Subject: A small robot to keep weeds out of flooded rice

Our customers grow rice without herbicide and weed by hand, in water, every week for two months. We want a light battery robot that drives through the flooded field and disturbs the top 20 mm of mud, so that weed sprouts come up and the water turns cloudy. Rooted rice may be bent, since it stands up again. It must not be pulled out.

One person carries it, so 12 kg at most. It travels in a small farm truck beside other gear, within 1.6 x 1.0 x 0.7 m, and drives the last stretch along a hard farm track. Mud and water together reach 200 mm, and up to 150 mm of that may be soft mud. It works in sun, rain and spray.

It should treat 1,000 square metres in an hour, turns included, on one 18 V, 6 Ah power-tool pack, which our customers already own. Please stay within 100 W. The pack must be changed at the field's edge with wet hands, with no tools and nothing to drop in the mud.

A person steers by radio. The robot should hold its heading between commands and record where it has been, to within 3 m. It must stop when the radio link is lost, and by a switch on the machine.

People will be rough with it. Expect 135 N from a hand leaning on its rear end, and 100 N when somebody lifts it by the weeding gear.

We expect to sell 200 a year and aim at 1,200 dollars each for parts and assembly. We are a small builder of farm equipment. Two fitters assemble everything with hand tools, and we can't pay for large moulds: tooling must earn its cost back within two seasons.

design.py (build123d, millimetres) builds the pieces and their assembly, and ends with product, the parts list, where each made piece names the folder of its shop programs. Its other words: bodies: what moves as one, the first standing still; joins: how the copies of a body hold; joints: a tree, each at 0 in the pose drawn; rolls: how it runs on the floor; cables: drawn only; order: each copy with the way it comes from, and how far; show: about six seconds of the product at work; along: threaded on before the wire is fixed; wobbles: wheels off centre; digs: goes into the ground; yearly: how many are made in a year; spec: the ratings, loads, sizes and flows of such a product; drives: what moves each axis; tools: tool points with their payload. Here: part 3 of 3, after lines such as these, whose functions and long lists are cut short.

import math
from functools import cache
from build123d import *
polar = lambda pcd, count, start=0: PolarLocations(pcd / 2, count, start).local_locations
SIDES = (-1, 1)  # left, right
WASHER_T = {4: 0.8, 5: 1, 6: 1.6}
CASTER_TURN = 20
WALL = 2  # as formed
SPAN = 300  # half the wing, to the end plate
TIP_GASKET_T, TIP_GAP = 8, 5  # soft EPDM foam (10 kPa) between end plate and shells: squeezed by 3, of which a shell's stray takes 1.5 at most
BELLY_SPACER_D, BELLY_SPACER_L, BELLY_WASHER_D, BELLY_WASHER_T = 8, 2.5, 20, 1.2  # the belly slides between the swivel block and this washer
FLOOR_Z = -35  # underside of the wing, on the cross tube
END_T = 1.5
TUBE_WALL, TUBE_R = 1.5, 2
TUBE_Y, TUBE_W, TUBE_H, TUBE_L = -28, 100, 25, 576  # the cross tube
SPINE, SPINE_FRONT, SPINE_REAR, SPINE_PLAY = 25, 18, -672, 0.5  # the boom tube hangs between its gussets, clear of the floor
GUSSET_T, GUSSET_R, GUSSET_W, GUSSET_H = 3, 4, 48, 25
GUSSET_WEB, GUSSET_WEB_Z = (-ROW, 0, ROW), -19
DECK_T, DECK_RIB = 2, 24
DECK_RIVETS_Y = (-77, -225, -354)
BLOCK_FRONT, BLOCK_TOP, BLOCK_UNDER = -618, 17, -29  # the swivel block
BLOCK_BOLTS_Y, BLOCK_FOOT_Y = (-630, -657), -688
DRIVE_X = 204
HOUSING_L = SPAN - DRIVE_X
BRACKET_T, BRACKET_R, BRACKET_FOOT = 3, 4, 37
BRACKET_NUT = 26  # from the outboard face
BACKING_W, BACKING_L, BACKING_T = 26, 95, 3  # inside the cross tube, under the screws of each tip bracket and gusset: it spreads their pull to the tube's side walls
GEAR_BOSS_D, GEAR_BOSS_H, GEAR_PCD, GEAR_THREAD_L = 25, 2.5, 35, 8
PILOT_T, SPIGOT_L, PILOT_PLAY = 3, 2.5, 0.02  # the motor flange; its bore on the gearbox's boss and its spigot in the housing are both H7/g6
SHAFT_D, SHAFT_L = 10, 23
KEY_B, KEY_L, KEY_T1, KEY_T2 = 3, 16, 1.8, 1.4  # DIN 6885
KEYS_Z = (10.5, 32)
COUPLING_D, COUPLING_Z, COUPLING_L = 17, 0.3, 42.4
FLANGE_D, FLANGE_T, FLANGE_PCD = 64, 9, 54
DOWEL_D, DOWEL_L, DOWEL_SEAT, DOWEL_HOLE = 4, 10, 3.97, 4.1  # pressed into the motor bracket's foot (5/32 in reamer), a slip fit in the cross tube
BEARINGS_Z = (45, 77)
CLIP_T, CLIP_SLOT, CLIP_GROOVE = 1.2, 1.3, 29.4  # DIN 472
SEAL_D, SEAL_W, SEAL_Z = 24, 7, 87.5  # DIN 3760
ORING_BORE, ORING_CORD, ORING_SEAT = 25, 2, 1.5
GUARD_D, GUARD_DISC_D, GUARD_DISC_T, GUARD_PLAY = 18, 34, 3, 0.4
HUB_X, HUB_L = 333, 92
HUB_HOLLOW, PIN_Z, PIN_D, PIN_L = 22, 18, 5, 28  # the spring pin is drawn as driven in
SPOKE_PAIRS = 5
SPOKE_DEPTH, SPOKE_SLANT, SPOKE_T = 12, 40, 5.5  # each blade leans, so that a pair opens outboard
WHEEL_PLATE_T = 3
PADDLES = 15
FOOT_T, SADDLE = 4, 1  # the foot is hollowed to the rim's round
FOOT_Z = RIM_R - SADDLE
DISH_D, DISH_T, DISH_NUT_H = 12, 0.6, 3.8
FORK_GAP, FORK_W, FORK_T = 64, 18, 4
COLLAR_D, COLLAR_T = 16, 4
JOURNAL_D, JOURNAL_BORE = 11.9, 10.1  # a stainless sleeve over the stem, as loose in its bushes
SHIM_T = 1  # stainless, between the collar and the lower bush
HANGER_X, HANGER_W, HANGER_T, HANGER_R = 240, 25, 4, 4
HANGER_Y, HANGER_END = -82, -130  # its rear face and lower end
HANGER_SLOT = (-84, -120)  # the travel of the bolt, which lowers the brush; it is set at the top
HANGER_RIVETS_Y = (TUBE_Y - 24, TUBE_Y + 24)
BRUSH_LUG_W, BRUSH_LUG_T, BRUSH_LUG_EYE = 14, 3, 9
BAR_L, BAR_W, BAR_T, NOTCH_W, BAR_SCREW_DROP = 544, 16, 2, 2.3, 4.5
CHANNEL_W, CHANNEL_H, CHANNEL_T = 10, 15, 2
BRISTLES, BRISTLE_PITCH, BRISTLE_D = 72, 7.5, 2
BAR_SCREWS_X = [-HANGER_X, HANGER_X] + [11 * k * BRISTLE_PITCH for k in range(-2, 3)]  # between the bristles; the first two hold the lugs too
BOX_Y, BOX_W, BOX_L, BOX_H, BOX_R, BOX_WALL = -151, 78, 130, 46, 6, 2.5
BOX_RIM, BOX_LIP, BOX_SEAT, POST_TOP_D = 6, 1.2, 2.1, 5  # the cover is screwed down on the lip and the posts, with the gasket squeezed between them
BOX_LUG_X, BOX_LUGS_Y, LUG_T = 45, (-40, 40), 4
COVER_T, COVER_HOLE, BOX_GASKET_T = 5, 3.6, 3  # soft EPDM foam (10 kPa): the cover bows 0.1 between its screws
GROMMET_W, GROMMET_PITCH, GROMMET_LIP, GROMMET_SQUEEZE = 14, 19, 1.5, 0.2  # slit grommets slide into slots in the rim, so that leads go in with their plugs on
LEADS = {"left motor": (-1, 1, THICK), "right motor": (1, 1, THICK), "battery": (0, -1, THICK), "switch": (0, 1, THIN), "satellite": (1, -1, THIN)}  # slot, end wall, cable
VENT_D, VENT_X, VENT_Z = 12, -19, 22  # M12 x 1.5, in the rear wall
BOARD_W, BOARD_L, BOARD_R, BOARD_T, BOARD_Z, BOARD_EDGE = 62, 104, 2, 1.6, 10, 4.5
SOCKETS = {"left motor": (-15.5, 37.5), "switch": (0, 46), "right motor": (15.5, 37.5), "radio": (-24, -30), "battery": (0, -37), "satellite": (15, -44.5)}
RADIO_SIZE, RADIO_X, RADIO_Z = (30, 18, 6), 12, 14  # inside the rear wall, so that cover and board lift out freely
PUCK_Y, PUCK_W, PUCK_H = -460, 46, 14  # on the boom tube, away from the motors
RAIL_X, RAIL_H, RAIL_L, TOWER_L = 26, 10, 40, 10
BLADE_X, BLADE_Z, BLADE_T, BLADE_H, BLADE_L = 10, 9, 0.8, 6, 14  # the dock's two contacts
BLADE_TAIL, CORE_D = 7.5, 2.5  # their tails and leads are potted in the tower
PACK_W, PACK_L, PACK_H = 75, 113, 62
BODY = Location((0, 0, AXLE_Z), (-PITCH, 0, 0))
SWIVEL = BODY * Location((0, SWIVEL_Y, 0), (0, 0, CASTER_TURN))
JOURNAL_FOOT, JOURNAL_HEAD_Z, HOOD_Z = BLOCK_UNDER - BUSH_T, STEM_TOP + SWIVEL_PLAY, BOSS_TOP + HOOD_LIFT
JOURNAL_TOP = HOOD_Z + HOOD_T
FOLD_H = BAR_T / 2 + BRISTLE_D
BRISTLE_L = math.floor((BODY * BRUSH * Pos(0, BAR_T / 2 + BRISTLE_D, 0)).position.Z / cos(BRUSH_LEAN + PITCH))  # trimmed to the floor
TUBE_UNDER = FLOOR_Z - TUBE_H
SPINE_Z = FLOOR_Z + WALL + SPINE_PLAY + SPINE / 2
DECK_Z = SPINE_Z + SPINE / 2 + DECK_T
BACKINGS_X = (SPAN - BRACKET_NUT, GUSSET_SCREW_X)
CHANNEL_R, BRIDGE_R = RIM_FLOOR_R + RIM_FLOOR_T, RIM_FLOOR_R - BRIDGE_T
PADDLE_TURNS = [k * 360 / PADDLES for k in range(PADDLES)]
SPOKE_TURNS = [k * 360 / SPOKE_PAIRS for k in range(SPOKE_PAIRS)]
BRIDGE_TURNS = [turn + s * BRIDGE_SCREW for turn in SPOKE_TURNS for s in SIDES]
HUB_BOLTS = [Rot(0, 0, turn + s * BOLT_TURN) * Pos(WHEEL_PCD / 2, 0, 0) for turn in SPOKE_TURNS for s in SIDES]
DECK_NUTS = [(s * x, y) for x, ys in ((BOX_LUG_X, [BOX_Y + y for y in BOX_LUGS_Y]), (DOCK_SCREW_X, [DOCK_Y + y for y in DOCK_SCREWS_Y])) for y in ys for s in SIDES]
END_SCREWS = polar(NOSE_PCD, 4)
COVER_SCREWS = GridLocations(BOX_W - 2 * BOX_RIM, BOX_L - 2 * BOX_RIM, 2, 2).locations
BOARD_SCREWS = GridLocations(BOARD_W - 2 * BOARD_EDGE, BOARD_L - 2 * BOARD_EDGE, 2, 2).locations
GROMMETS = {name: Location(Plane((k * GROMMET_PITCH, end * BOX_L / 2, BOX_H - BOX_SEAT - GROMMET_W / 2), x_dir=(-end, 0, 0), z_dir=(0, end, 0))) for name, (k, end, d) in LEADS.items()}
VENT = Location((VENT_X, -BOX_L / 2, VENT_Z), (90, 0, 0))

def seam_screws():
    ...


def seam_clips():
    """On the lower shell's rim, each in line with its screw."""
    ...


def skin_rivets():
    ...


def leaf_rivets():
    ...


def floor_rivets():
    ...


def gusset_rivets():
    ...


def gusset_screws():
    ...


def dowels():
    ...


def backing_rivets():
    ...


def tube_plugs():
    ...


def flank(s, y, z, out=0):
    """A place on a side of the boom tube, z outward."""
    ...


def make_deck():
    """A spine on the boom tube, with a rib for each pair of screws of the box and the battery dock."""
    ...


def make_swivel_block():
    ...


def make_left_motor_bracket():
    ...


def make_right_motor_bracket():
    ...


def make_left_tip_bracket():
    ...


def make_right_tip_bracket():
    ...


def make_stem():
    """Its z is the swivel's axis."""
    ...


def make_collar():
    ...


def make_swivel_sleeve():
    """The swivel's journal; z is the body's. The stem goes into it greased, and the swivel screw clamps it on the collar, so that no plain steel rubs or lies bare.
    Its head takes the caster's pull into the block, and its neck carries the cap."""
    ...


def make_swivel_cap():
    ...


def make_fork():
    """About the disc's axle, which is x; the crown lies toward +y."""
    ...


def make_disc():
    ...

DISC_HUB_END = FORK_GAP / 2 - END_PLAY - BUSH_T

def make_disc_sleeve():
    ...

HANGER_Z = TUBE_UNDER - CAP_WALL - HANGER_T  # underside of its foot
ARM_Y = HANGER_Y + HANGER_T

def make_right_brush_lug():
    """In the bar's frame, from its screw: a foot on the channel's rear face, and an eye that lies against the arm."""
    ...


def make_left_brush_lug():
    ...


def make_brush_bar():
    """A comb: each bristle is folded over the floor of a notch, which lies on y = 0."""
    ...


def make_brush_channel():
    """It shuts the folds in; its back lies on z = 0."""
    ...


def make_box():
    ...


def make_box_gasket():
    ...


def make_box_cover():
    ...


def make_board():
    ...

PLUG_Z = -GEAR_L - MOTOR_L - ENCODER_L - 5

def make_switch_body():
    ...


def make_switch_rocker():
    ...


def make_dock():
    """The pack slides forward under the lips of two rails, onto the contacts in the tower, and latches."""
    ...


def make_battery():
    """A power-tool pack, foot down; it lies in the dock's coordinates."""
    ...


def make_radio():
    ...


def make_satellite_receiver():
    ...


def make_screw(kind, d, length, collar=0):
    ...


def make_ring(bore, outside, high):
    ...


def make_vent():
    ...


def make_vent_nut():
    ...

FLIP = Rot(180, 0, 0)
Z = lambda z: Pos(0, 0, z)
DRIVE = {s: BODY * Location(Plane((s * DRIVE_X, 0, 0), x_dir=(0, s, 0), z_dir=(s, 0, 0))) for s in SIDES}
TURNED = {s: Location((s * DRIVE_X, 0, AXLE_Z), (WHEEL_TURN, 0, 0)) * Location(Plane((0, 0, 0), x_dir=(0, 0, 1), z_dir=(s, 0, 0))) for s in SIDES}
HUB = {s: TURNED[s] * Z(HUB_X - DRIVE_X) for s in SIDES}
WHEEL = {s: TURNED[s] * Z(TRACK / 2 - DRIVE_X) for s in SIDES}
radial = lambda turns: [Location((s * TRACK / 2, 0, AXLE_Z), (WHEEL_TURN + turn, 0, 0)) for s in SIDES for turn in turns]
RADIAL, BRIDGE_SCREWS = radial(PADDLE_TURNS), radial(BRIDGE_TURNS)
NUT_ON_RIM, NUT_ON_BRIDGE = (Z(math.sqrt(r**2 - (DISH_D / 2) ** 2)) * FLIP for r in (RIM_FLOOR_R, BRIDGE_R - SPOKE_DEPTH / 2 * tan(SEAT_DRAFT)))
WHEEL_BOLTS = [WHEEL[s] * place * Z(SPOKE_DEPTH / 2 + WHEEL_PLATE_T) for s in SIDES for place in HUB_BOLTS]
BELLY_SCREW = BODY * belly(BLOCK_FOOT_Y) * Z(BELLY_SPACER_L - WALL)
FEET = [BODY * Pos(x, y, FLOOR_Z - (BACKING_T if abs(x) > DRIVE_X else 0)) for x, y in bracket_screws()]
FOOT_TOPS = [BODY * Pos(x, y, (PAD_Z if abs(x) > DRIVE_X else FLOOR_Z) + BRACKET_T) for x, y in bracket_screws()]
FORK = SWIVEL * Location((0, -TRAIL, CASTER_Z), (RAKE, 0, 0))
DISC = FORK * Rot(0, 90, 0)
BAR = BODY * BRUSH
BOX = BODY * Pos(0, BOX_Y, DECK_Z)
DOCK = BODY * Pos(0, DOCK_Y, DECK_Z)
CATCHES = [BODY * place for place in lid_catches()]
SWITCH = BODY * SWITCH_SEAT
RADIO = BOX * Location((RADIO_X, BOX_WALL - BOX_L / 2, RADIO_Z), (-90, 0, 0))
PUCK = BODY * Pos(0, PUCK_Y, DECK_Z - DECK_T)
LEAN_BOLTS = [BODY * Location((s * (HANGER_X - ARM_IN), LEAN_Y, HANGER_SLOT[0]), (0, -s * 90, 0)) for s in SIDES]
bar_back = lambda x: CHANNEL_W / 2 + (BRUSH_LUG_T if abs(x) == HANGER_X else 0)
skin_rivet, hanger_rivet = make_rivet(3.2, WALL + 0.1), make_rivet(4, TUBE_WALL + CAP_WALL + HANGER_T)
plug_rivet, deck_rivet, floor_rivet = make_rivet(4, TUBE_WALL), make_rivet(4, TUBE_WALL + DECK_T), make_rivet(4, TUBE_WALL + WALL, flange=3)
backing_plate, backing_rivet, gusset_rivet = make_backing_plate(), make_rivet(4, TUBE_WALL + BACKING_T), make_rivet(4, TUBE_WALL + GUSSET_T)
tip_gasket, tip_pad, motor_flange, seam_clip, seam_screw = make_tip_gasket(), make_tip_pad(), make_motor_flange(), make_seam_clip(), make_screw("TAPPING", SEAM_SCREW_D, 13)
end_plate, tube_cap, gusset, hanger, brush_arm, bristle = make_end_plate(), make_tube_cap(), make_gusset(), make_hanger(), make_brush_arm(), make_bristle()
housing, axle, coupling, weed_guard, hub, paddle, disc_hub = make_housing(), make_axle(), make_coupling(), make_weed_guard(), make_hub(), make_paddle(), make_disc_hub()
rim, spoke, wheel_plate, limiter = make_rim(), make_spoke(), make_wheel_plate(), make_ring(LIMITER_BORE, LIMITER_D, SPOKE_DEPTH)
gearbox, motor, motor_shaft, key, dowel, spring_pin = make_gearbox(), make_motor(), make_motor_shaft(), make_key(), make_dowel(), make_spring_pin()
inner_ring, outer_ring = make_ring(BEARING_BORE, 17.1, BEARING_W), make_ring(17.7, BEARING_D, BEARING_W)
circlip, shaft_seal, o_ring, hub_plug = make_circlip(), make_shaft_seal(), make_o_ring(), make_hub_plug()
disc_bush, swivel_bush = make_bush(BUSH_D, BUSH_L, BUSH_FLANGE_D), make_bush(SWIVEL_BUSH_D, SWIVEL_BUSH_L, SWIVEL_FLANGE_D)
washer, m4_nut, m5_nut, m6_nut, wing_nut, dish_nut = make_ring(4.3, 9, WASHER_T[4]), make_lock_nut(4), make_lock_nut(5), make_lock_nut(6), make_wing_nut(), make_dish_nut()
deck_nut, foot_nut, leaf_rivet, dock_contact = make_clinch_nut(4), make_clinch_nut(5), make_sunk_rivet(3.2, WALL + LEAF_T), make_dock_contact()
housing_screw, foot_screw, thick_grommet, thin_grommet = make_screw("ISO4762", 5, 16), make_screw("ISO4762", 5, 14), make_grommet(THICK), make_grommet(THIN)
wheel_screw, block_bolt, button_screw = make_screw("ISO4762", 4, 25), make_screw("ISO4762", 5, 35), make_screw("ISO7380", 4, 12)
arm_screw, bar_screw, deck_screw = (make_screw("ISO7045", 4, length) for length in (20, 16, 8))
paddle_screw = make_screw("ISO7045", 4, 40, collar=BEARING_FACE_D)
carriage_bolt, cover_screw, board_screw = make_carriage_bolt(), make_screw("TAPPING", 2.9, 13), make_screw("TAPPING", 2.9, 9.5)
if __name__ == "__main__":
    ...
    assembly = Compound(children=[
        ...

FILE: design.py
        *[BODY * place * seam_clip for place in seam_clips()],  # Seam clip
        *[BODY * place * seam_screw for place in seam_screws()],  # Seam screw
        *[BODY * place * skin_rivet for place in skin_rivets()],  # Skin rivet
        *[BODY * place * plug_rivet for place in tube_plugs()],  # Tube rivet
        *[BODY * Pos(x, y, FLOOR_Z + WALL) * floor_rivet for x, y in floor_rivets()],  # Floor rivet
        *[BODY * Location((s * TUBE_L / 2, TUBE_Y, TUBE_UNDER), (0, 0, 90 - 90 * s)) * tube_cap for s in SIDES],  # Tube cap
        *[BODY * Location((s * SPINE / 2, TUBE_Y, FLOOR_Z), (0, 0, 90 - 90 * s)) * gusset for s in SIDES],  # Gusset
        *[BODY * flank(s, TUBE_Y + y, GUSSET_WEB_Z, GUSSET_T) * gusset_rivet for s in SIDES for y in GUSSET_WEB],  # Web rivet
        *[BODY * Pos(x, y, FLOOR_Z + GUSSET_T) * gusset_rivet for x, y in gusset_rivets()],  # Gusset rivet
        *[BODY * Pos(x, y, FLOOR_Z + GUSSET_T) * foot_nut for x, y in gusset_screws()],  # Gusset nut
        *[BODY * Pos(x, y, FLOOR_Z - TUBE_WALL - BACKING_T) * FLIP * foot_screw for x, y in gusset_screws()],  # Gusset screw
        BODY * Z(DECK_Z - DECK_T) * make_deck(),  # Deck-1
        *[BODY * Pos(x, y, DECK_Z - DECK_T) * FLIP * deck_nut for x, y in DECK_NUTS],  # Deck nut
        *[BODY * Pos(0, y, DECK_Z) * deck_rivet for y in DECK_RIVETS_Y],  # Deck rivet
        BODY * make_swivel_block(),  # Swivel block-1
        *[BODY * flank(-1, y, SPINE_Z) * block_bolt for y in BLOCK_BOLTS_Y],  # Block bolt

        *[BODY * flank(1, y, SPINE_Z) * m5_nut for y in BLOCK_BOLTS_Y],  # Block nut
        BELLY_SCREW * FLIP * make_ring(4.3, BELLY_SPACER_D, BELLY_SPACER_L),  # Belly spacer-1
        BELLY_SCREW * make_ring(4.3, BELLY_WASHER_D, BELLY_WASHER_T),  # Belly washer-1
        BELLY_SCREW * Z(BELLY_WASHER_T) * make_screw("TAPPING", 4.2, 16),  # Belly screw-1
        *[SWIVEL * place * swivel_bush for place in (Z(BLOCK_TOP), Z(BLOCK_UNDER) * FLIP)],  # Swivel bush

        DRIVE[-1] * Z(-PILOT_T) * make_left_motor_bracket(),  # Left motor bracket-1
        DRIVE[1] * Z(-PILOT_T) * make_right_motor_bracket(),  # Right motor bracket-1
        DRIVE[-1] * Z(HOUSING_L) * make_left_tip_bracket(),  # Left tip bracket-1
        DRIVE[1] * Z(HOUSING_L) * make_right_tip_bracket(),  # Right tip bracket-1
        *[BODY * Pos(s * (SPAN - BRACKET_NUT), TUBE_Y, FLOOR_Z) * tip_pad for s in SIDES],  # Tip pad
        *[BODY * Pos(s * x, TUBE_Y, FLOOR_Z - TUBE_WALL - BACKING_T) * backing_plate for x in BACKINGS_X for s in SIDES],  # Backing plate
        *[BODY * Pos(x, y, FLOOR_Z) * backing_rivet for x, y in backing_rivets()],  # Backing rivet
        *[place * foot_nut for place in FOOT_TOPS],  # Foot nut
        *[place * FLIP * Z(TUBE_WALL) * foot_screw for place in FEET],  # Foot screw
        *[DRIVE[s] * Z(-PILOT_T) * gearbox for s in SIDES],  # Gearbox
        *[DRIVE[s] * Z(-PILOT_T) * motor for s in SIDES],  # Motor
        *[TURNED[s] * Z(-PILOT_T) * motor_shaft for s in SIDES],  # Gearbox shaft
        *[DRIVE[s] * motor_flange for s in SIDES],  # Motor flange
        *[DRIVE[s] * place * Z(SPIGOT_L) * button_screw for s in SIDES for place in polar(GEAR_PCD, 4)],  # Motor screw
        *[TURNED[s] * Location((SHAFT_D / 2 - KEY_T1, 0, z), (0, 90, 0)) * key for s in SIDES for z in KEYS_Z],  # Key
        *[TURNED[s] * Z(COUPLING_Z) * coupling for s in SIDES],  # Coupling
        *[DRIVE[s] * housing for s in SIDES],  # Housing
        *[BODY * Pos(x, y, FLOOR_Z + BRACKET_T - DOWEL_L) * dowel for x, y in dowels()],  # Dowel
        *[DRIVE[s] * place * Z(-PILOT_T - BRACKET_T) * FLIP * housing_screw for s in SIDES for place in polar(FLANGE_PCD, 4, 45)],  # Housing screw
        *[TURNED[s] * axle for s in SIDES],  # Axle
        *[TURNED[s] * Z(z) * inner_ring for s in SIDES for z in BEARINGS_Z],  # Bearing inner ring
        *[DRIVE[s] * Z(z) * outer_ring for s in SIDES for z in BEARINGS_Z],  # Bearing outer ring
        *[DRIVE[s] * Z(BEARINGS_Z[0] - CLIP_T) * circlip for s in SIDES],  # Circlip
        *[DRIVE[s] * Z(SEAL_Z + SEAL_W) * FLIP * shaft_seal for s in SIDES],  # Shaft seal
        *[DRIVE[s] * Z(HOUSING_L - ORING_SEAT / 2) * o_ring for s in SIDES],  # O-ring
        *[DRIVE[1] * Z(x - DRIVE_X) * end_plate for x in (-SPAN - END_T, SPAN)],  # End plate
        *[DRIVE[1] * Z(x - DRIVE_X) * tip_gasket for x in (-SPAN, SPAN - TIP_GASKET_T)],  # Tip gasket
        *[DRIVE[s] * place * Z(HOUSING_L + END_T) * button_screw for s in SIDES for place in END_SCREWS],  # End screw
        *[TURNED[s] * Z(HOUSING_L + END_T + GUARD_PLAY) * weed_guard for s in SIDES],  # Weed guard
        *[HUB[s] * hub for s in SIDES],  # Hub
        *[HUB[s] * Location((0, 0, PIN_Z), (0, 90, 0)) * spring_pin for s in SIDES],  # Hub pin
        *[HUB[s] * Z(HUB_L) * hub_plug for s in SIDES],  # Hub plug
        *[WHEEL[s] * rim for s in SIDES],  # Rim
        *[WHEEL[s] * Rot(0, 0, turn) * spoke for s in SIDES for turn in SPOKE_TURNS],  # Spoke
        *[place * Z(CHANNEL_R) * button_screw for place in BRIDGE_SCREWS],  # Spoke screw
        *[place * NUT_ON_BRIDGE * dish_nut for place in BRIDGE_SCREWS],  # Spoke nut
        *[place * Z(-WHEEL_PLATE_T - SPOKE_DEPTH) * limiter for place in WHEEL_BOLTS],  # Spoke sleeve
        *[WHEEL[s] * Z(SPOKE_DEPTH / 2) * wheel_plate for s in SIDES],  # Wheel plate
        *[place * washer for place in WHEEL_BOLTS],  # Wheel washer
        *[place * Z(WASHER_T[4]) * wheel_screw for place in WHEEL_BOLTS],  # Wheel screw
        *[place * paddle for place in RADIAL],  # Paddle
        *[place * Z(FOOT_Z + FOOT_T) * paddle_screw for place in RADIAL],  # Paddle screw
        *[place * (NUT_ON_BRIDGE if turn in SPOKE_TURNS else NUT_ON_RIM) * dish_nut for place, turn in zip(RADIAL, 2 * PADDLE_TURNS)],  # Paddle nut

        SWIVEL * make_stem(),  # Stem-1
        SWIVEL * Z(JOURNAL_FOOT - SHIM_T - COLLAR_T) * make_collar(),  # Collar-1
        SWIVEL * Z(JOURNAL_FOOT - SHIM_T) * make_ring(JOURNAL_BORE, COLLAR_D, SHIM_T),  # Swivel shim-1
        SWIVEL * make_swivel_sleeve(),  # Swivel sleeve-1
        SWIVEL * Z(HOOD_Z) * make_swivel_cap(),  # Swivel cap-1
        SWIVEL * Z(JOURNAL_TOP) * make_ring(5.3, 15, WASHER_T[5]),  # Swivel washer-1
        SWIVEL * Z(JOURNAL_TOP + WASHER_T[5]) * make_screw("ISO7380", 5, 20),  # Swivel screw-1
        FORK * make_fork(),  # Fork-1
        DISC * make_disc(),  # Disc-1
        *[place * disc_hub for place in (DISC * FLIP, DISC)],  # Disc hub
        *[place * Z(DISC_HUB_END) * disc_bush for place in (DISC * FLIP, DISC)],  # Disc bush
        DISC * make_disc_sleeve(),  # Disc sleeve-1
        DISC * Z(FORK_GAP / 2 + FORK_T) * make_screw("ISO4017", 6, 80),  # Disc bolt-1
        DISC * FLIP * Z(FORK_GAP / 2 + FORK_T) * m6_nut,  # Disc nut-1

        *[BODY * Pos(s * HANGER_X, 0, 0) * hanger for s in SIDES],  # Hanger
        *[BODY * Pos(s * HANGER_X, y, HANGER_Z) * FLIP * hanger_rivet for s in SIDES for y in HANGER_RIVETS_Y],  # Hanger rivet
        *[BODY * Location((s * HANGER_X, ARM_Y, HANGER_SLOT[0]), (0, 90 - 90 * s, 0)) * brush_arm for s in SIDES],  # Brush arm
        *[BODY * Location((s * HANGER_X, HANGER_Y, HANGER_SLOT[0]), (90, 0, 0)) * carriage_bolt for s in SIDES],  # Hanger bolt
        *[BODY * Location((s * HANGER_X, ARM_Y + HANGER_T, HANGER_SLOT[0]), (-90, 0, 0)) * wing_nut for s in SIDES],  # Wing nut
        BAR * Pos(-HANGER_X, 0, 0) * make_left_brush_lug(),  # Left brush lug-1
        BAR * Pos(HANGER_X, 0, 0) * make_right_brush_lug(),  # Right brush lug-1
        *[place * carriage_bolt for place in LEAN_BOLTS],  # Lean bolt
        *[place * Z(-HANGER_T - BRUSH_LUG_T) * FLIP * m6_nut for place in LEAN_BOLTS],  # Lean nut
        BAR * Location((0, BAR_T / 2, 0), (90, 0, 0)) * make_brush_bar(),  # Brush bar-1
        BAR * Z(FOLD_H + CHANNEL_T) * FLIP * make_brush_channel(),  # Brush channel-1
        *[BAR * Location((x, CHANNEL_W / 2, -BAR_SCREW_DROP), (-90, 0, 0)) * arm_screw for x in BAR_SCREWS_X[:2]],  # Arm screw
        *[BAR * Location((x, CHANNEL_W / 2, -BAR_SCREW_DROP), (-90, 0, 0)) * bar_screw for x in BAR_SCREWS_X[2:]],  # Bar screw
        *[BAR * Location((x, -bar_back(x), -BAR_SCREW_DROP), (90, 0, 0)) * m4_nut for x in BAR_SCREWS_X],  # Bar nut
        *[BAR * Location(((k + 0.5 - BRISTLES / 2) * BRISTLE_PITCH, 0, 0), (0, 0, 180 * k)) * bristle for k in range(BRISTLES)],  # Bristle

        BOX * make_box(),  # Box-1
        BOX * Z(BOARD_Z) * make_board(),  # Board-1
        *[BOX * place * Z(BOARD_Z + BOARD_T) * board_screw for place in BOARD_SCREWS],  # Board screw
        RADIO * make_radio(),  # Radio receiver-1
        *[BOX * GROMMETS[name] * thick_grommet for name in ("left motor", "right motor", "battery")],  # Power grommet
        *[BOX * GROMMETS[name] * thin_grommet for name in ("switch", "satellite")],  # Signal grommet
        BOX * VENT * make_vent(),  # Vent-1
        BOX * VENT * Z(-BOX_WALL) * FLIP * make_vent_nut(),  # Vent nut-1
        BOX * Z(BOX_H - BOX_SEAT) * make_box_gasket(),  # Box gasket-1
        BOX * Z(BOX_H) * make_box_cover(),  # Box cover-1
        *[BOX * place * Z(BOX_H + COVER_T) * cover_screw for place in COVER_SCREWS],  # Cover screw
        PUCK * make_satellite_receiver(),  # Satellite receiver-1
        DOCK * make_dock(),  # Battery dock-1
        *[DOCK * Pos(s * BLADE_X, 0, 0) * dock_contact for s in SIDES],  # Dock contact
        DOCK * make_battery(),  # Battery-1
        *[BODY * Pos(x, y, DECK_Z + LUG_T) * deck_screw for x, y in DECK_NUTS],  # Deck screw
        SWITCH * make_switch_body(),  # Switch-1
        SWITCH * make_switch_rocker(),  # Switch rocker-1
    ])


# ---------------------------------------------------------------- product
def at(place, *point):
    return [round(v, 3) for v in (place * Pos(*point or (0, 0, 0))).position]


def way(place, *vector):
    return [round(v, 5) for v in (place * Pos(*vector)).position - place.position]


def copies(name, count, first=1):
    return [f"{name}-{first + k}" for k in range(count)]


def of(s, name, count=1):
    """The copies of a piece that belong to one side."""
    return copies(name, count, 1 + count * (s > 0))


def put(names, place=None, *moves):
    """A step: the copies come in along moves, which are given in the frame of place, from where they sit outward."""
    step = {"put": [names] if isinstance(names, str) else names}
    if len(moves) == 1:
        step |= {"from": way(place, *Vector(moves[0]).normalized()), "travel": Vector(moves[0]).length}
    elif moves:
        step["path"] = [way(place, *move) for move in moves]
    return step


def each(name, places, *moves, first=1):
    return [put(f"{name}-{first + k}", place, *moves) for k, place in enumerate(places)]


def group(name, steps, place, *moves):
    return [{"group": name, "steps": steps}, put(f"@{name}", place, *moves)]


def made(name, material, finish):
    return {name: {"folder": name.lower().replace(" ", "_"), "material": material, "finish": finish}}


def bought(what, *names, **facts):
    return {name: {"bought": what, **facts} for name in names}


def tapped(d, pitch, places, depth, start=0):
    return [{"male": False, "d": d, "pitch": pitch, "from": at(place, 0, 0, -start), "to": at(place, 0, 0, -depth)} for place in places]


def cable(d, *points, colour="black"):
    return {"d": d, "finish": f"{colour} rubber", "through": [["frame", at(place, *spot), way(place, *heading)] for place, spot, heading in points]}


def from_socket(name, *way_on):
    """The cores, from their plug on the board to a grommet, and the sheathed cable that the grommet grips and seals."""
    d = LEADS[name][2]
    inside = (BOX * GROMMETS[name], (0, 0, -BOX_RIM - 2 * GROMMET_LIP), (0, 0, 1))
    return [cable(0.6 * d, (BOX, (*SOCKETS[name], BOARD_Z + BOARD_T), (0, 0, 1)), inside), cable(d, inside, mouth(name), *way_on)]


def mouth(name):
    return BOX * GROMMETS[name], (0, 0, GROMMET_LIP), (0, 0, 1)


def motor_way(s):
    """One bend from the box to the motor's socket; it is plugged in while the wing is open."""
    return [(BODY, (s * 24, -35, 17), (s * 0.15, 1, -0.5)), *[(DRIVE[s], (0, 0, PLUG_Z - PILOT_T + z), (0, 0, 1)) for z in (-3, 3)]]


NAME = {-1: "left", 1: "right"}
up, down = lambda mm: (0, 0, mm), lambda mm: (0, 0, -mm)


def drive_steps(s):
    """One drive, built on the bench from its gear motor outward."""
    here, side, nuts = DRIVE[s], NAME[s], of(s, "Foot nut", 4)
    rings = list(zip(of(s, "Bearing inner ring", 2), of(s, "Bearing outer ring", 2)))
    axle = [put(of(s, "Axle")), put(list(rings[0]), here, down(40)), put(list(rings[1]), here, up(100)), put(of(s, "Key", 2)[1], TURNED[s], (20, 0, 0))]
    housing = [put(of(s, "Housing")), *group(f"{side} axle", axle, here, down(175)), put(of(s, "Circlip"), here, down(50)), put(of(s, "Shaft seal"), here, up(90))]
    foot = [put(f"{side.title()} motor bracket-1"), put(nuts[:2], BODY, up(70)), put(of(s, "Dowel", 2), BODY, down(12))]
    return [put(of(s, "Gearbox") + of(s, "Motor") + of(s, "Gearbox shaft")), put(of(s, "Motor flange"), here, up(30)), put(of(s, "Key", 2)[0], TURNED[s], (40, 0, 0)),
            put(of(s, "Motor screw", 4), here, up(35)), put(of(s, "Coupling"), here, up(25)), *group(f"{side} housing", housing, here, up(50)),
            *group(f"{side} foot", foot, here, down(155)), put(of(s, "Housing screw", 4), here, down(160)),
            *group(f"{side} tip", [put(f"{side.title()} tip bracket-1"), put(nuts[2:], BODY, up(70))], here, up(110))]


def gusset_steps(s):
    nutted = [put(of(s, "Gusset")), put(of(s, "Gusset nut", 2), BODY, up(30))]
    return [*group(f"{NAME[s]} gusset", nutted, BODY, (s * 20, 0, 0)), put(of(s, "Web rivet", 3), BODY, (s * 60, 0, 0))]


def backing_steps(k):
    """A plate is pushed in from the nearer end of the cross tube; two pins through the access holes lift it into place while it is riveted."""
    s, x = SIDES[k % 2], BACKINGS_X[k // 2]
    return [put(f"Backing plate-{k + 1}", BODY, (s * (TUBE_L / 2 + BACKING_W - x), 0, 0)), put(copies("Backing rivet", 2, 2 * k + 1), BODY, up(15))]


def tip_steps(s):
    lined = [put(of(s, "End plate")), put(of(s, "Tip gasket"), DRIVE[s], down(15))]
    return [put(of(s, "O-ring"), DRIVE[s], up(80)), *group(f"{NAME[s]} end plate", lined, DRIVE[s], up(80)), put(of(s, "End screw", len(END_SCREWS)), DRIVE[s], up(90))]


def wheel_steps(s):
    """On a dummy hub, which centres the spokes in the rim while their nuts are run down."""
    def round_rim(name, turns, *moves):
        first = len(turns) * (s > 0)
        return each(name, radial(turns)[first:first + len(turns)], *moves, first=first + 1)

    spokes = [step for k, spoke in enumerate(of(s, "Spoke", SPOKE_PAIRS))
              for step in group(spoke.lower(), [put(spoke), put(of(s, "Spoke sleeve", len(HUB_BOLTS))[2 * k:2 * k + 2], HUB[s], up(15))], HUB[s], up(25))]
    return [put(of(s, "Rim")), *spokes, *round_rim("Spoke screw", BRIDGE_TURNS, up(45)), *round_rim("Spoke nut", BRIDGE_TURNS, down(10), (s * 30, 0, 0)),
            *round_rim("Paddle", PADDLE_TURNS, up(45)), *round_rim("Paddle screw", PADDLE_TURNS, up(60)), *round_rim("Paddle nut", PADDLE_TURNS, down(10), (s * 60, 0, 0))]


def side_steps(s):
    return [put(of(s, "Weed guard"), HUB[s], up(80)), put(of(s, "Hub"), HUB[s], up(45)), put(of(s, "Hub pin"), HUB[s], (60, 0, 0)),
            *group(f"{NAME[s]} wheel", wheel_steps(s), HUB[s], up(100)), put(of(s, "Wheel plate"), HUB[s], up(50)), put(of(s, "Wheel washer", len(HUB_BOLTS)), HUB[s], up(50)),
            put(of(s, "Wheel screw", len(HUB_BOLTS)), HUB[s], up(70)), put(of(s, "Hub plug"), HUB[s], up(12))]


LID_CATCHES = [f"{where} lid catch-1" for where in ("Left", "Right", "Rear")]
BOOM_STEPS = [
    put("Boom tube-1"), *[step for s in SIDES for step in gusset_steps(s)],
    *group("swivel block", [put("Swivel block-1"), put("Swivel bush-1", BODY, up(12)), put("Swivel bush-2", BODY, down(20))], BODY, (0, -60, 0)),
    put(copies("Block bolt", 2), BODY, (-90, 0, 0)), put(copies("Block nut", 2), BODY, (50, 0, 0)),
    *group("deck", [put("Deck-1"), put(copies("Deck nut", 8), BODY, down(10))], BODY, up(40)), put(copies("Deck rivet", 3), BODY, up(40))]
BOX_STEPS = [put("Box-1"), put("Vent-1", BOX * VENT, up(15)), put("Vent nut-1", BOX * VENT, down(12), (0, 45, 0)), put("Radio receiver-1", BOX, (0, 4.2, 0), up(50))]
SHELL_STEPS = [
    put("Upper shell-1"), *each("Skin rivet", [BODY * place for place in skin_rivets()], up(60)), *[put(name, place, down(12), (0, -90, 0)) for name, place in zip(LID_CATCHES, CATCHES)],
    *each("Catch rivet", [BODY * place for place in leaf_rivets()], up(30)), put("Lid gasket-1", BODY, up(10)), put(["Switch-1", "Switch rocker-1"], SWITCH, up(50))]
DISC_STEPS = [put("Disc-1"), put("Disc hub-1", DISC, down(30)), put("Disc hub-2", DISC, up(30)), put("Disc bush-1", DISC, down(15)), put("Disc bush-2", DISC, up(15)),
              put("Disc sleeve-1", DISC, up(70))]
CASTER_STEPS = [put("Stem-1"), put("Collar-1", SWIVEL, up(70)), put("Fork-1", FORK, (0, -15, 0)), *group("disc", DISC_STEPS, FORK, (0, -200, 0)),
                put("Disc bolt-1", DISC, up(90)), put("Disc nut-1", DISC, down(15)), put("Swivel shim-1", SWIVEL, up(60))]
BRUSH_STEPS = [
    put("Brush bar-1"), put(copies("Bristle", BRISTLES), BAR, (0, 0, BRISTLE_L + 10)), put("Brush channel-1", BAR, up(20)),
    put(copies("Arm screw", 2) + copies("Bar screw", len(BAR_SCREWS_X) - 2), BAR, (0, 30, 0)), put(["Left brush lug-1", "Right brush lug-1"], BAR, (0, -12, 0)),
    put(copies("Bar nut", len(BAR_SCREWS_X)), BAR, (0, -12, 0), up(30)), put(copies("Brush arm", 2), BODY, (0, -30, 0)),
    *each("Lean bolt", LEAN_BOLTS, up(25)), *each("Lean nut", LEAN_BOLTS, down(16), (0, -20, 0))]

GEAR_MOTOR = "planetary gear motor 42 mm, 18 V 60 W, steel gears 150:1, 27 rpm, 9 N m, 15 N m peak, Hall encoder"
SNAP_BUTTON = "snap button 6 with ramped head, on a flat leaf 41 x 8 x 0.5, stainless"
BATTERY_DOCK = "battery dock for an 18 V power tool pack, two blade contacts with potted leads, 30 A"
ROCKER = "round rocker switch, hole 20, on-off, 6 A 250 V, sealed"
SWITCH_TAIL = (BODY, (-7, -15, 15), (0.5, -0.1, 1))  # where the sheath of the switch's cable ends
PINK, BLACK = "#f5205f plastic", "black plastic"
STAINLESS = {"material": "stainless steel 304", "finish": "stainless steel"}
BLACKENED = STAINLESS | {"finish": "blackened stainless steel"}
RIVET = {"material": "aluminium AlMg3.5", "finish": "aluminium", "set": True}
LEAF = {"material": "stainless spring steel 301", "finish": "stainless steel", "grams": 2.3, "flexible": True}

product = {
    "name": "Paddy field weeding robot",
    "yearly": 200,
    "pieces": {
        **made("Upper shell", "ASA", PINK), **made("Lower shell", "ASA", PINK), **made("Lid", "ASA", PINK), **made("Tube cap", "ASA", PINK),
        **made("Lid gasket", "foam", "black rubber"), **made("Tip gasket", "foam", "#8a8a88 rubber"), **made("End plate", "aluminium 5052-H32", "#9a9a98 paint"),
        **made("Cross tube", "aluminium 6063-T6", "aluminium"), **made("Boom tube", "aluminium 6063-T6", "aluminium"),
        **made("Gusset", "aluminium 5052-H32", "aluminium"), **made("Deck", "aluminium 5052-H32", "aluminium"), **made("Swivel block", "acetal (POM)", "white plastic"),
        **made("Left motor bracket", "aluminium 5052-H32", "aluminium"), **made("Right motor bracket", "aluminium 5052-H32", "aluminium"),
        **made("Left tip bracket", "aluminium 5052-H32", "aluminium"), **made("Right tip bracket", "aluminium 5052-H32", "aluminium"),
        **made("Tip pad", "aluminium 5052-H32", "aluminium"), **made("Backing plate", "aluminium 5052-H32", "aluminium"), **made("Motor flange", "aluminium 6061-T6", "aluminium"),
        **made("Housing", "aluminium 6061-T6", "aluminium"), **made("Axle", "stainless steel 420", "stainless steel"), **made("Coupling", "alloy steel 42CrMo4", "blackened steel"),
        **made("Weed guard", "acetal (POM)", BLACK), **made("Hub", "aluminium 6061-T6", "black anodised"),
        **made("Rim", "aluminium 6063-T6", "black anodised"), **made("Spoke", "PP-GF30", BLACK), **made("Wheel plate", "aluminium 5052-H32", "black anodised"), **made("Paddle", "PA6-GF30", BLACK),
        **made("Stem", "structural steel S355", "black paint"), **made("Collar", "structural steel S355", "black paint"), **made("Fork", "structural steel S355", "black paint"),
        **made("Swivel sleeve", "stainless steel 303", "stainless steel"), **made("Swivel cap", "ASA", PINK),
        **made("Disc", "foam", "#5c5a58 plastic"), **made("Disc hub", "PVC", "#4a4a4a plastic"), **made("Disc sleeve", "stainless steel 303", "stainless steel"),
        **made("Hanger", "aluminium 5052-H32", "black anodised"), **made("Brush arm", "aluminium 5052-H32", "black anodised"),
        **made("Left brush lug", "aluminium 5052-H32", "black anodised"), **made("Right brush lug", "aluminium 5052-H32", "black anodised"),
        **made("Brush bar", "aluminium 5052-H32", "aluminium"), **made("Brush channel", "aluminium 6063-T6", "aluminium"),
        **made("Box", "PA12", "grey plastic"), **made("Box gasket", "foam", "black rubber"), **made("Box cover", "acrylic", "clear"), **made("Board", "FR4", "green plastic"),
        **bought(GEAR_MOTOR, "Gearbox", material="steel", finish="steel", grams=420, threads=tapped(4, 0.7, polar(GEAR_PCD, 4), GEAR_THREAD_L)),
        **bought(GEAR_MOTOR, "Motor", material="zinc steel", finish="grey zinc steel", grams=352),
        **bought(GEAR_MOTOR, "Gearbox shaft", material="steel C45", finish="steel", grams=18),
        **bought("BEARING 6001", "Bearing inner ring", "Bearing outer ring"),  # 2RS, with rubber seals on both sides
        **bought("bore circlip DIN 472 28 x 1.2, groove 29.4 x 1.3", "Circlip", material="spring steel", finish="blackened spring steel", grams=1.8),
        **bought("rotary shaft seal 12 x 24 x 7, type AS, nbr", "Shaft seal", material="rubber", finish="black rubber", grams=4.6),
        **bought("ORING 25x2", "O-ring"), **bought("ISO2338 4x10", "Dowel"),
        **bought("parallel key DIN6885 A 3 x 3 x 16, steel C45", "Key", material="steel C45", finish="bright steel", grams=1.1),
        **bought("slotted spring pin ISO 8752 5 x 28, heavy duty, stainless", "Hub pin", material="stainless steel 420", finish="stainless steel", grams=2.6),
        **bought("hole plug 22 mm, flat head 26.5, panel 0.8 to 3.2", "Hub plug", material="pa66", finish=BLACK, grams=1.5),
        **bought("flanged plain bush 10 x 12 x 10, flange 18, acetal, for use under water", "Disc bush", material="acetal (POM) with PTFE", finish="dark grey plastic", grams=0.7),
        **bought("flanged plain bush 12 x 14 x 9, flange 20, acetal, for use under water", "Swivel bush", material="acetal (POM) with PTFE", finish="dark grey plastic", grams=0.7),
        **bought("crimped brush filament 2 x 580, nylon, folded", "Bristle", material="PA6", finish="#2fd04a plastic", grams=2, flexible=True),
        **bought("power tool battery pack 18 V 6 Ah, lithium-ion, with protection and thermistor", "Battery", material="PC-ABS", finish=BLACK, grams=680),
        **bought(BATTERY_DOCK, "Battery dock", material="PA6", finish=BLACK, grams=58), **bought(BATTERY_DOCK, "Dock contact", material="brass", finish="brass", grams=1.1),
        **bought("radio control receiver 2.4 GHz, 5 V, PPM output, silent when the signal is lost", "Radio receiver", material="ABS", finish=BLACK, grams=4),
        **bought("satellite receiver with antenna and inertial sensor, 5 V, serial output, IP67", "Satellite receiver", material="ABS", finish=BLACK, grams=35),
        **bought(ROCKER, "Switch", material="pa6", finish=BLACK, grams=4.1), **bought(ROCKER, "Switch rocker", material="pc", finish="red plastic", grams=1.6),
        **bought("slit slide-in cable grommet, slot 14 x 6, cable 6 to 7, with strain relief", "Power grommet", material="rubber EPDM", finish="black rubber", grams=1.7),
        **bought("slit slide-in cable grommet, slot 14 x 6, cable 3.5 to 4.5, with strain relief", "Signal grommet", material="rubber EPDM", finish="black rubber", grams=1.9),
        **bought("membrane vent M12 x 1.5, IP67", "Vent", material="PA6", finish=BLACK, grams=2.5, threads=[{"male": True, "d": VENT_D, "pitch": 1.5, "from": [0, 0, 0], "to": [0, 0, -8]}]),
        **bought("gland locknut M12 x 1.5, nylon", "Vent nut", material="PA6", finish="grey plastic", grams=1.1, threads=tapped(VENT_D, 1.5, [Z(6)], 6)),
        **bought(f"{SNAP_BUTTON}, right-hand", "Left lid catch", "Rear lid catch", **LEAF), **bought(f"{SNAP_BUTTON}, left-hand", "Right lid catch", **LEAF),
        **bought("spring U-nut clip for a 3.5 tapping screw, panel 1.5 to 2.5, stainless", "Seam clip", material="stainless spring steel 301", finish="stainless steel", grams=0.8, flexible=True),
        **bought("carriage bolt M6 x 20, DIN 603, stainless A2", "Hanger bolt", "Lean bolt", grams=6.9, threads=[{"male": True, "d": 6, "pitch": 1, "from": [0, 0, -20], "to": [0, 0, -5]}], **BLACKENED),
        **bought("pan head screw with collar M4 x 40, DIN 967, stainless A2", "Paddle screw", grams=4.3, threads=[{"male": True, "d": 4, "pitch": 0.7, "from": [0, 0, -40], "to": [0, 0, 0]}], **STAINLESS),
        **bought("nut M4 with captive conical spring washer 12 x 0.6, stainless A2", "Paddle nut", "Spoke nut", grams=1.2,
                 threads=tapped(4, 0.7, [Z(DISH_NUT_H)], DISH_NUT_H - DISH_T), **BLACKENED),
        **bought("compression limiter M4, knurled, 5 x 7.5 x 12, stainless", "Spoke sleeve", grams=2.3, **STAINLESS),
        **bought("closed-end blind rivet 3.2 x 6, countersunk, aluminium, grip 1.5 to 3.5", "Catch rivet", grams=0.3, **RIVET),
        **bought("closed-end blind rivet 3.2 x 6, dome, aluminium, grip 1.5 to 3.5", "Skin rivet", grams=0.35, **RIVET),
        **bought("closed-end blind rivet 4 x 6, dome, aluminium, grip 1 to 3", "Tube rivet", grams=0.6, **RIVET),
        **bought("closed-end blind rivet 4 x 8, dome, aluminium, grip 3 to 5", "Gusset rivet", "Web rivet", "Deck rivet", "Backing rivet", grams=0.7, **RIVET),
        **bought("closed-end blind rivet 4 x 8, large flange 12, aluminium, grip 3 to 5", "Floor rivet", grams=0.9, **RIVET),
        **bought("closed-end blind rivet 4 x 12, dome, aluminium, grip 6.5 to 8", "Hanger rivet", grams=0.9, **RIVET),
        **bought("large or penny washer ISO7093 M5, 15 x 1, stainless", "Swivel washer", material="stainless steel 304", finish="stainless steel", grams=1.2),
        **bought("shim ring DIN 988 10 x 16 x 1, stainless", "Swivel shim", grams=1, **STAINLESS),
        **bought("round spacer 4.3 x 8 x 2.5, stainless", "Belly spacer", grams=0.7, **STAINLESS), **bought("penny washer M4, 20 x 1.2, stainless", "Belly washer", grams=2.8, **STAINLESS),
        **bought("ISO7380 M4x12", "End screw", "Spoke screw", **BLACKENED), **bought("ISO4762 M4x25", "Wheel screw", **BLACKENED), **bought("ISO7089 M4", "Wheel washer", **BLACKENED),
        **bought("CLINCH M4", "Deck nut"), **bought("CLINCH M5", "Foot nut", "Gusset nut"),
        **{name: {"bought": size, **STAINLESS} for size, names in {
            "ISO4762 M5x14": ["Foot screw", "Gusset screw"], "ISO4762 M5x16": ["Housing screw"], "ISO4762 M5x35": ["Block bolt"],
            "ISO7380 M4x12": ["Motor screw"], "ISO7380 M5x20": ["Swivel screw"], "ISO7045 M4x8": ["Deck screw"], "ISO7045 M4x16": ["Bar screw"], "ISO7045 M4x20": ["Arm screw"],
            "ISO4017 M6x80": ["Disc bolt"], "TAPPING 3.5x13": ["Seam screw"], "TAPPING 2.9x9.5": ["Board screw"],
            "TAPPING 2.9x13": ["Cover screw"], "TAPPING 4.2x16": ["Belly screw"], "ISO10511 M4": ["Bar nut"], "ISO7040 M5": ["Block nut"],
            "ISO7040 M6": ["Disc nut", "Lean nut"], "DIN315 M6": ["Wing nut"]}.items() for name in names},
    },

    # Screws in tapped metal, and the nuts on the rims, go in with medium threadlocker, which isn't listed as a join
    "bodies": {
        "frame": ["Cross tube-1"],
        **{f"{NAME[s]} wheel": [copy for name, count in (
            ("Gearbox shaft", 1), ("Key", 2), ("Coupling", 1), ("Axle", 1), ("Bearing inner ring", 2), ("Weed guard", 1), ("Hub", 1), ("Hub pin", 1), ("Hub plug", 1), ("Rim", 1),
            ("Spoke", SPOKE_PAIRS), ("Spoke sleeve", len(HUB_BOLTS)), ("Spoke screw", len(BRIDGE_TURNS)), ("Spoke nut", len(BRIDGE_TURNS)), ("Wheel plate", 1),
            ("Wheel washer", len(HUB_BOLTS)), ("Wheel screw", len(HUB_BOLTS)), ("Paddle", PADDLES), ("Paddle screw", PADDLES), ("Paddle nut", PADDLES)) for copy in of(s, name, count)] for s in SIDES},
        "caster": ["Stem-1", "Collar-1", "Fork-1", "Swivel shim-1", "Swivel sleeve-1", "Swivel cap-1", "Swivel washer-1", "Swivel screw-1", "Disc sleeve-1", "Disc bolt-1", "Disc nut-1"],
        "disc": ["Disc-1", *copies("Disc hub", 2), *copies("Disc bush", 2)],
        "rocker": ["Switch rocker-1"],
    },
    "joins": [
        ["Collar-1", "Stem-1", "weld"], ["Fork-1", "Stem-1", "weld"],  # TIG fillets; the collar's lies under it, clear of the shim
        ["Lower shell-1", "Cross tube-1", "glue"],  # a bead of polyurethane sealant round each window and rivet of the floor
        *[[clip, "Lower shell-1", "clamp"] for clip in copies("Seam clip", len(seam_clips()))],
        ["Disc hub-1", "Disc hub-2", "glue"], *[[f"Disc hub-{k}", "Disc-1", "glue"] for k in (1, 2)], *[[f"Disc bush-{k}", f"Disc hub-{k}", "press"] for k in (1, 2)],
        *[[bush, "Swivel block-1", "press"] for bush in copies("Swivel bush", 2)], *[[nut, "Deck-1", "press"] for nut in copies("Deck nut", 8)],
        *[[catch, "Lid-1", "snap"] for catch in LID_CATCHES],
        *[[sleeve, f"Spoke-{k // 2 + 1}", "press"] for k, sleeve in enumerate(copies("Spoke sleeve", len(WHEEL_BOLTS)))],
        *[[nut, f"{NAME[s].title()} {end} bracket-1", "press"] for s in SIDES for nut, end in zip(of(s, "Foot nut", 4), ("motor", "motor", "tip", "tip"))],
        *[[nut, *of(s, "Gusset"), "press"] for s in SIDES for nut in of(s, "Gusset nut", 2)],
        *[[dowel, f"{NAME[s].title()} motor bracket-1", "press"] for s in SIDES for dowel in of(s, "Dowel", 2)],
        *[[copy, of(s, host)[0], "press"] for s in SIDES for name, count, host in (
            ("Bearing inner ring", 2, "Axle"), ("Shaft seal", 1, "Housing"), ("Hub pin", 1, "Hub")) for copy in of(s, name, count)],
        *[[*of(s, name), *of(s, host), "snap"] for s in SIDES for name, host in (("Circlip", "Housing"), ("Hub plug", "Hub"))],
        ["Lid gasket-1", "Upper shell-1", "glue"], *[[*of(s, "Tip gasket"), *of(s, "End plate"), "glue"] for s in SIDES],  # self-adhesive
        ["Radio receiver-1", "Box-1", "glue"], ["Satellite receiver-1", "Boom tube-1", "glue"],  # by double-sided tape
        ["Switch-1", "Upper shell-1", "snap"], ["Battery-1", "Battery dock-1", "snap"],
    ],
    "joints": [
        *[{"name": f"{NAME[s]} drive", "type": "hinge", "on": "frame", "moves": f"{NAME[s]} wheel", "at": at(DRIVE[s], 0, 0, BEARINGS_Z[1]), "axis": [-1, 0, 0]} for s in SIDES],
        {"name": "caster swivel", "type": "hinge", "on": "frame", "moves": "caster", "at": at(SWIVEL), "axis": way(SWIVEL, 0, 0, 1)},
        {"name": "caster roll", "type": "hinge", "on": "caster", "moves": "disc", "at": at(DISC), "axis": way(DISC, 0, 0, -1)},
        {"name": "main switch", "type": "hinge", "on": "frame", "moves": "rocker", "at": at(SWITCH), "axis": [-1, 0, 0], "range": [0, 20]},
    ],
    "drives": [{"joint": f"{NAME[s]} drive", "by": of(s, "Gearbox") + of(s, "Gearbox shaft"), "rated": 9, "peak": 15, "speed": 160, "brake": False} for s in SIDES],
    "rolls": {"along": [0, 1, 0], "wheels": [*[[f"{NAME[s]} drive", *of(s, "Paddle", PADDLES)] for s in SIDES], ["caster roll", "Disc-1"]],
              "wobbles": True},  # the wheels run true, but on hard ground they step from paddle to paddle, 6.6 mm up and down
    "digs": copies("Paddle", 2 * PADDLES) + copies("Bristle", BRISTLES),
    "tools": [{"on": "Brush bar-1", "at": at(BAR), "payload_kg": 0.5}],  # mud and weed that hang in the brush
    # 18 V, 9 A at most: pack, dock, battery cable (2 x 1.5 mm2), XT30 plug, 20 A fuse. Behind the fuse lie the relay's contact and the main switch.
    # 18 V switched, 0.3 A behind a 1 A fuse: the main switch (its own cable, 2 x 0.25 mm2) feeds the relay's coil and the 5 V converter. It is the stop as well: off drops the relay.
    # It also charges the bridges' 660 uF through 220 ohm and a diode. The controller measures that rail, and closes the relay only when it has settled: 0.8 s, and under 5 A at the contact.
    # Before that it loads the rail with the upper gates' 16 mA; if the rail doesn't sag, the contact has welded, and it won't arm.
    # 18 V behind the relay: for each motor a synchronous bridge of four MOSFETs (60 V, 35 A), and in its lead a 10 mOhm shunt with an amplifier (102 counts to the ampere, either way).
    # A motor has 0.0355 N m/A, 1.2 ohm and 0.15 A idle; its gears pass 70% forward and 67% backward. So a wheel drives with 3.7 N m/A above idle, but brakes with 8 N m/A and 1.2 N m of drag.
    # The controller holds the current to 4.2 A (15 N m), which spares the gears, for 3 s at most, and then to the rated 2.6 A (9 N m), which spares the windings; a thermistor guards the bridges.
    # That is 60 N of lasting thrust at 0.84 m/s, and 100 N for 3 s; sunk 150 in mud, wheels, caster and brush take 43 to 54 N.
    # Reversing and braking lift the tail, which its weight holds down with 14 N m, so the sum of both wheels' torques that way is held to 10 N m:
    # 1.5 A each in reverse (10 N m), and 0.4 A each in braking (8.7 N m). In a turn on the spot the two cancel, and each wheel has its full torque to work free with.
    # So a running motor is never shorted: it brakes by a falling duty under that limit, into the pack. With the bridges disabled or the relay open, it coasts.
    # 5 V, 0.5 A: controller, amplifiers, radio receiver, satellite receiver and both Hall encoders. The robot is steered by radio; the satellite receiver holds its heading and logs its track, to about 2 m.
    # Each motor cable carries 2 x 1 mm2 and the encoder's four cores, with a latching six-way plug at each end. No cable crosses a moving joint.
    # The body keeps out spray and rain: the skirt laps over the lower rim, gaskets shut the hatch and the wing tips, and the floor is sealed to the cross tube.
    # A cap roofs the swivel's upper hole; its lower hole and the drains face down, 235 or more over the paddle tips, so it wades 200 deep in mud and water together. The box is sealed once more.
    "cables": [
        *[run for s in SIDES for run in from_socket(f"{NAME[s]} motor", *motor_way(s))],
        *from_socket("switch", (BODY, (4, -45, 20), (0.2, 1, -0.5)), (BODY, (15, -2, 1), (0, 1, -0.1)), (BODY, (0, 13, 0), (-1, 0, 0)), (BODY, (-15, -2, 2), (0, -1, 0.3)), SWITCH_TAIL),  # a loop lets the upper shell lift
        *[cable(1.6, SWITCH_TAIL, (SWITCH, (0, s * 3.5, -20), (0, 0, 1))) for s in SIDES],  # its two cores, pushed on the switch's tabs
        *from_socket("battery"),
        *[cable(CORE_D, mouth("battery"), *[(DOCK, (s * BLADE_X, TOWER_L / 2, BLADE_Z + BLADE_H / 2 + z), (0, 0, -1)) for z in (7, 0)], colour=colour)
          for s, colour in zip(SIDES, ("black", "red"))],  # its two cores, potted on the dock's contacts
        *from_socket("satellite", *[(DOCK, (GROMMET_PITCH, TOWER_L + 3.5, z), (0, 0, -1)) for z in (23, 0)], *[(DOCK, (GROMMET_PITCH, y, -14), (0, -1, 0)) for y in (0, -PACK_L - RAIL_L)],
                     (PUCK, (12, PUCK_W / 2, PUCK_H / 2), (0, -1, 0))),  # under the deck's ribs, clear of the pack
        cable(2.5, (BOX, (*SOCKETS["radio"], BOARD_Z + BOARD_T), (0, 0, 1)), (BOX, (-19, -38, 27), (0.7, -1, 0.1)), (BOX, (-6, -46, 24), (1, -0.5, -0.3)),
              (RADIO, (-10, -5, RADIO_SIZE[2]), (0.2, 0, -1))),
    ],
    "order": [
        put("Cross tube-1"), *backing_steps(2), *backing_steps(3), put(copies("Tube rivet", 2), BODY, (0, -15, 0)), *backing_steps(0), *backing_steps(1),
        put("Lower shell-1", BODY, up(40)), *group("boom", BOOM_STEPS, BODY, up(50)), put(copies("Gusset rivet", 2), BODY, up(70)), put(copies("Gusset screw", 4), BODY, down(40)),
        # While the floor is riveted, a plug in the swivel's bushes centres the lower shell's tail, and a gauge at each end of the cross tube its tips.
        put(copies("Floor rivet", 8), BODY, up(50)), *[put(f"Belly {name}-1", BELLY_SCREW, up(45)) for name in ("spacer", "washer", "screw")],
        put(copies("Tube cap", 2), BODY, down(30)), put(copies("Hanger", 2), BODY, down(10)), put(copies("Hanger rivet", 4), BODY, down(80)),
        # From here on nothing is riveted. All goes into the open lower shell from above, and is plugged together in view.
        put(copies("Tip pad", 2), BODY, up(45)), *[step for s in SIDES for step in group(f"{NAME[s]} drive", drive_steps(s), BODY, up(50))], put(copies("Foot screw", 8), BODY, down(40)),
        *group("box", BOX_STEPS, BODY, up(60)), put(["Battery dock-1", *copies("Dock contact", 2)], BODY, up(70)), put(copies("Deck screw", 8), BODY, up(80)),
        put("Satellite receiver-1", BODY, up(20)), put("Board-1", BOX, up(50)), put(copies("Board screw", 4), BOX, up(50)), put(copies("Power grommet", 3) + copies("Signal grommet", 2), BOX, up(25)),
        put("Box gasket-1", BOX, up(10)), put("Box cover-1", BOX, up(10)), put(copies("Cover screw", 4), BOX, up(20)),  # cover, fuse and board can later be reached through the hatch
        put("Swivel sleeve-1", SWIVEL, up(55)), put(copies("Seam clip", len(seam_clips())), BODY, up(15)), *group("upper shell", SHELL_STEPS, BODY, up(80)), *each("Seam screw", [BODY * place for place in seam_screws()], up(25)),
        *[step for s in SIDES for step in tip_steps(s)],
        *group("caster", CASTER_STEPS, SWIVEL, down(80)), put("Swivel cap-1", SWIVEL, up(55)), put("Swivel washer-1", SWIVEL, up(55)), put("Swivel screw-1", SWIVEL, up(65)),
        *[step for s in SIDES for step in side_steps(s)],
        *group("brush", BRUSH_STEPS, BODY, down(70)), put(copies("Hanger bolt", 2), BODY, (0, -60, 0)),
        *[put(of(s, "Wing nut"), BODY, (0, 14, 0), (s * 55, 0, 0), down(60)) for s in SIDES],
        put("Battery-1", BODY, (0, -RAIL_L, 0), up(85)), put("Lid-1", BODY, up(25)),
    ],
    "show": [
        {"move": {"main switch": 20}, "seconds": 0.4},
        {"move": {"caster swivel": -CASTER_TURN - 15, "roll": 500}, "seconds": 1.2},
        {"move": {"caster swivel": -CASTER_TURN, "roll": 1300}, "seconds": 1, "steady": True},
        {"move": {"roll": 3700}, "seconds": 3, "steady": True},
        {"move": {"roll": 3900}, "seconds": 0.6},
    ],
    "spec": {"grams": 9500, "volts": 18, "watts": 100, "run_hours": 1,  # the mass is an estimate: about 10 kg at most, for one person to carry
             "loads": [*[{"joint": f"{NAME[s]} drive", "newton_metres": 15} for s in SIDES],
                       {"on": "Swivel block-1", "newtons": 135, "way": [0, 0, -1]},  # a hand leans on the tail
                       {"on": "Brush channel-1", "newtons": 100, "way": [0, 0, 1]}]},  # it is lifted by its brush
}
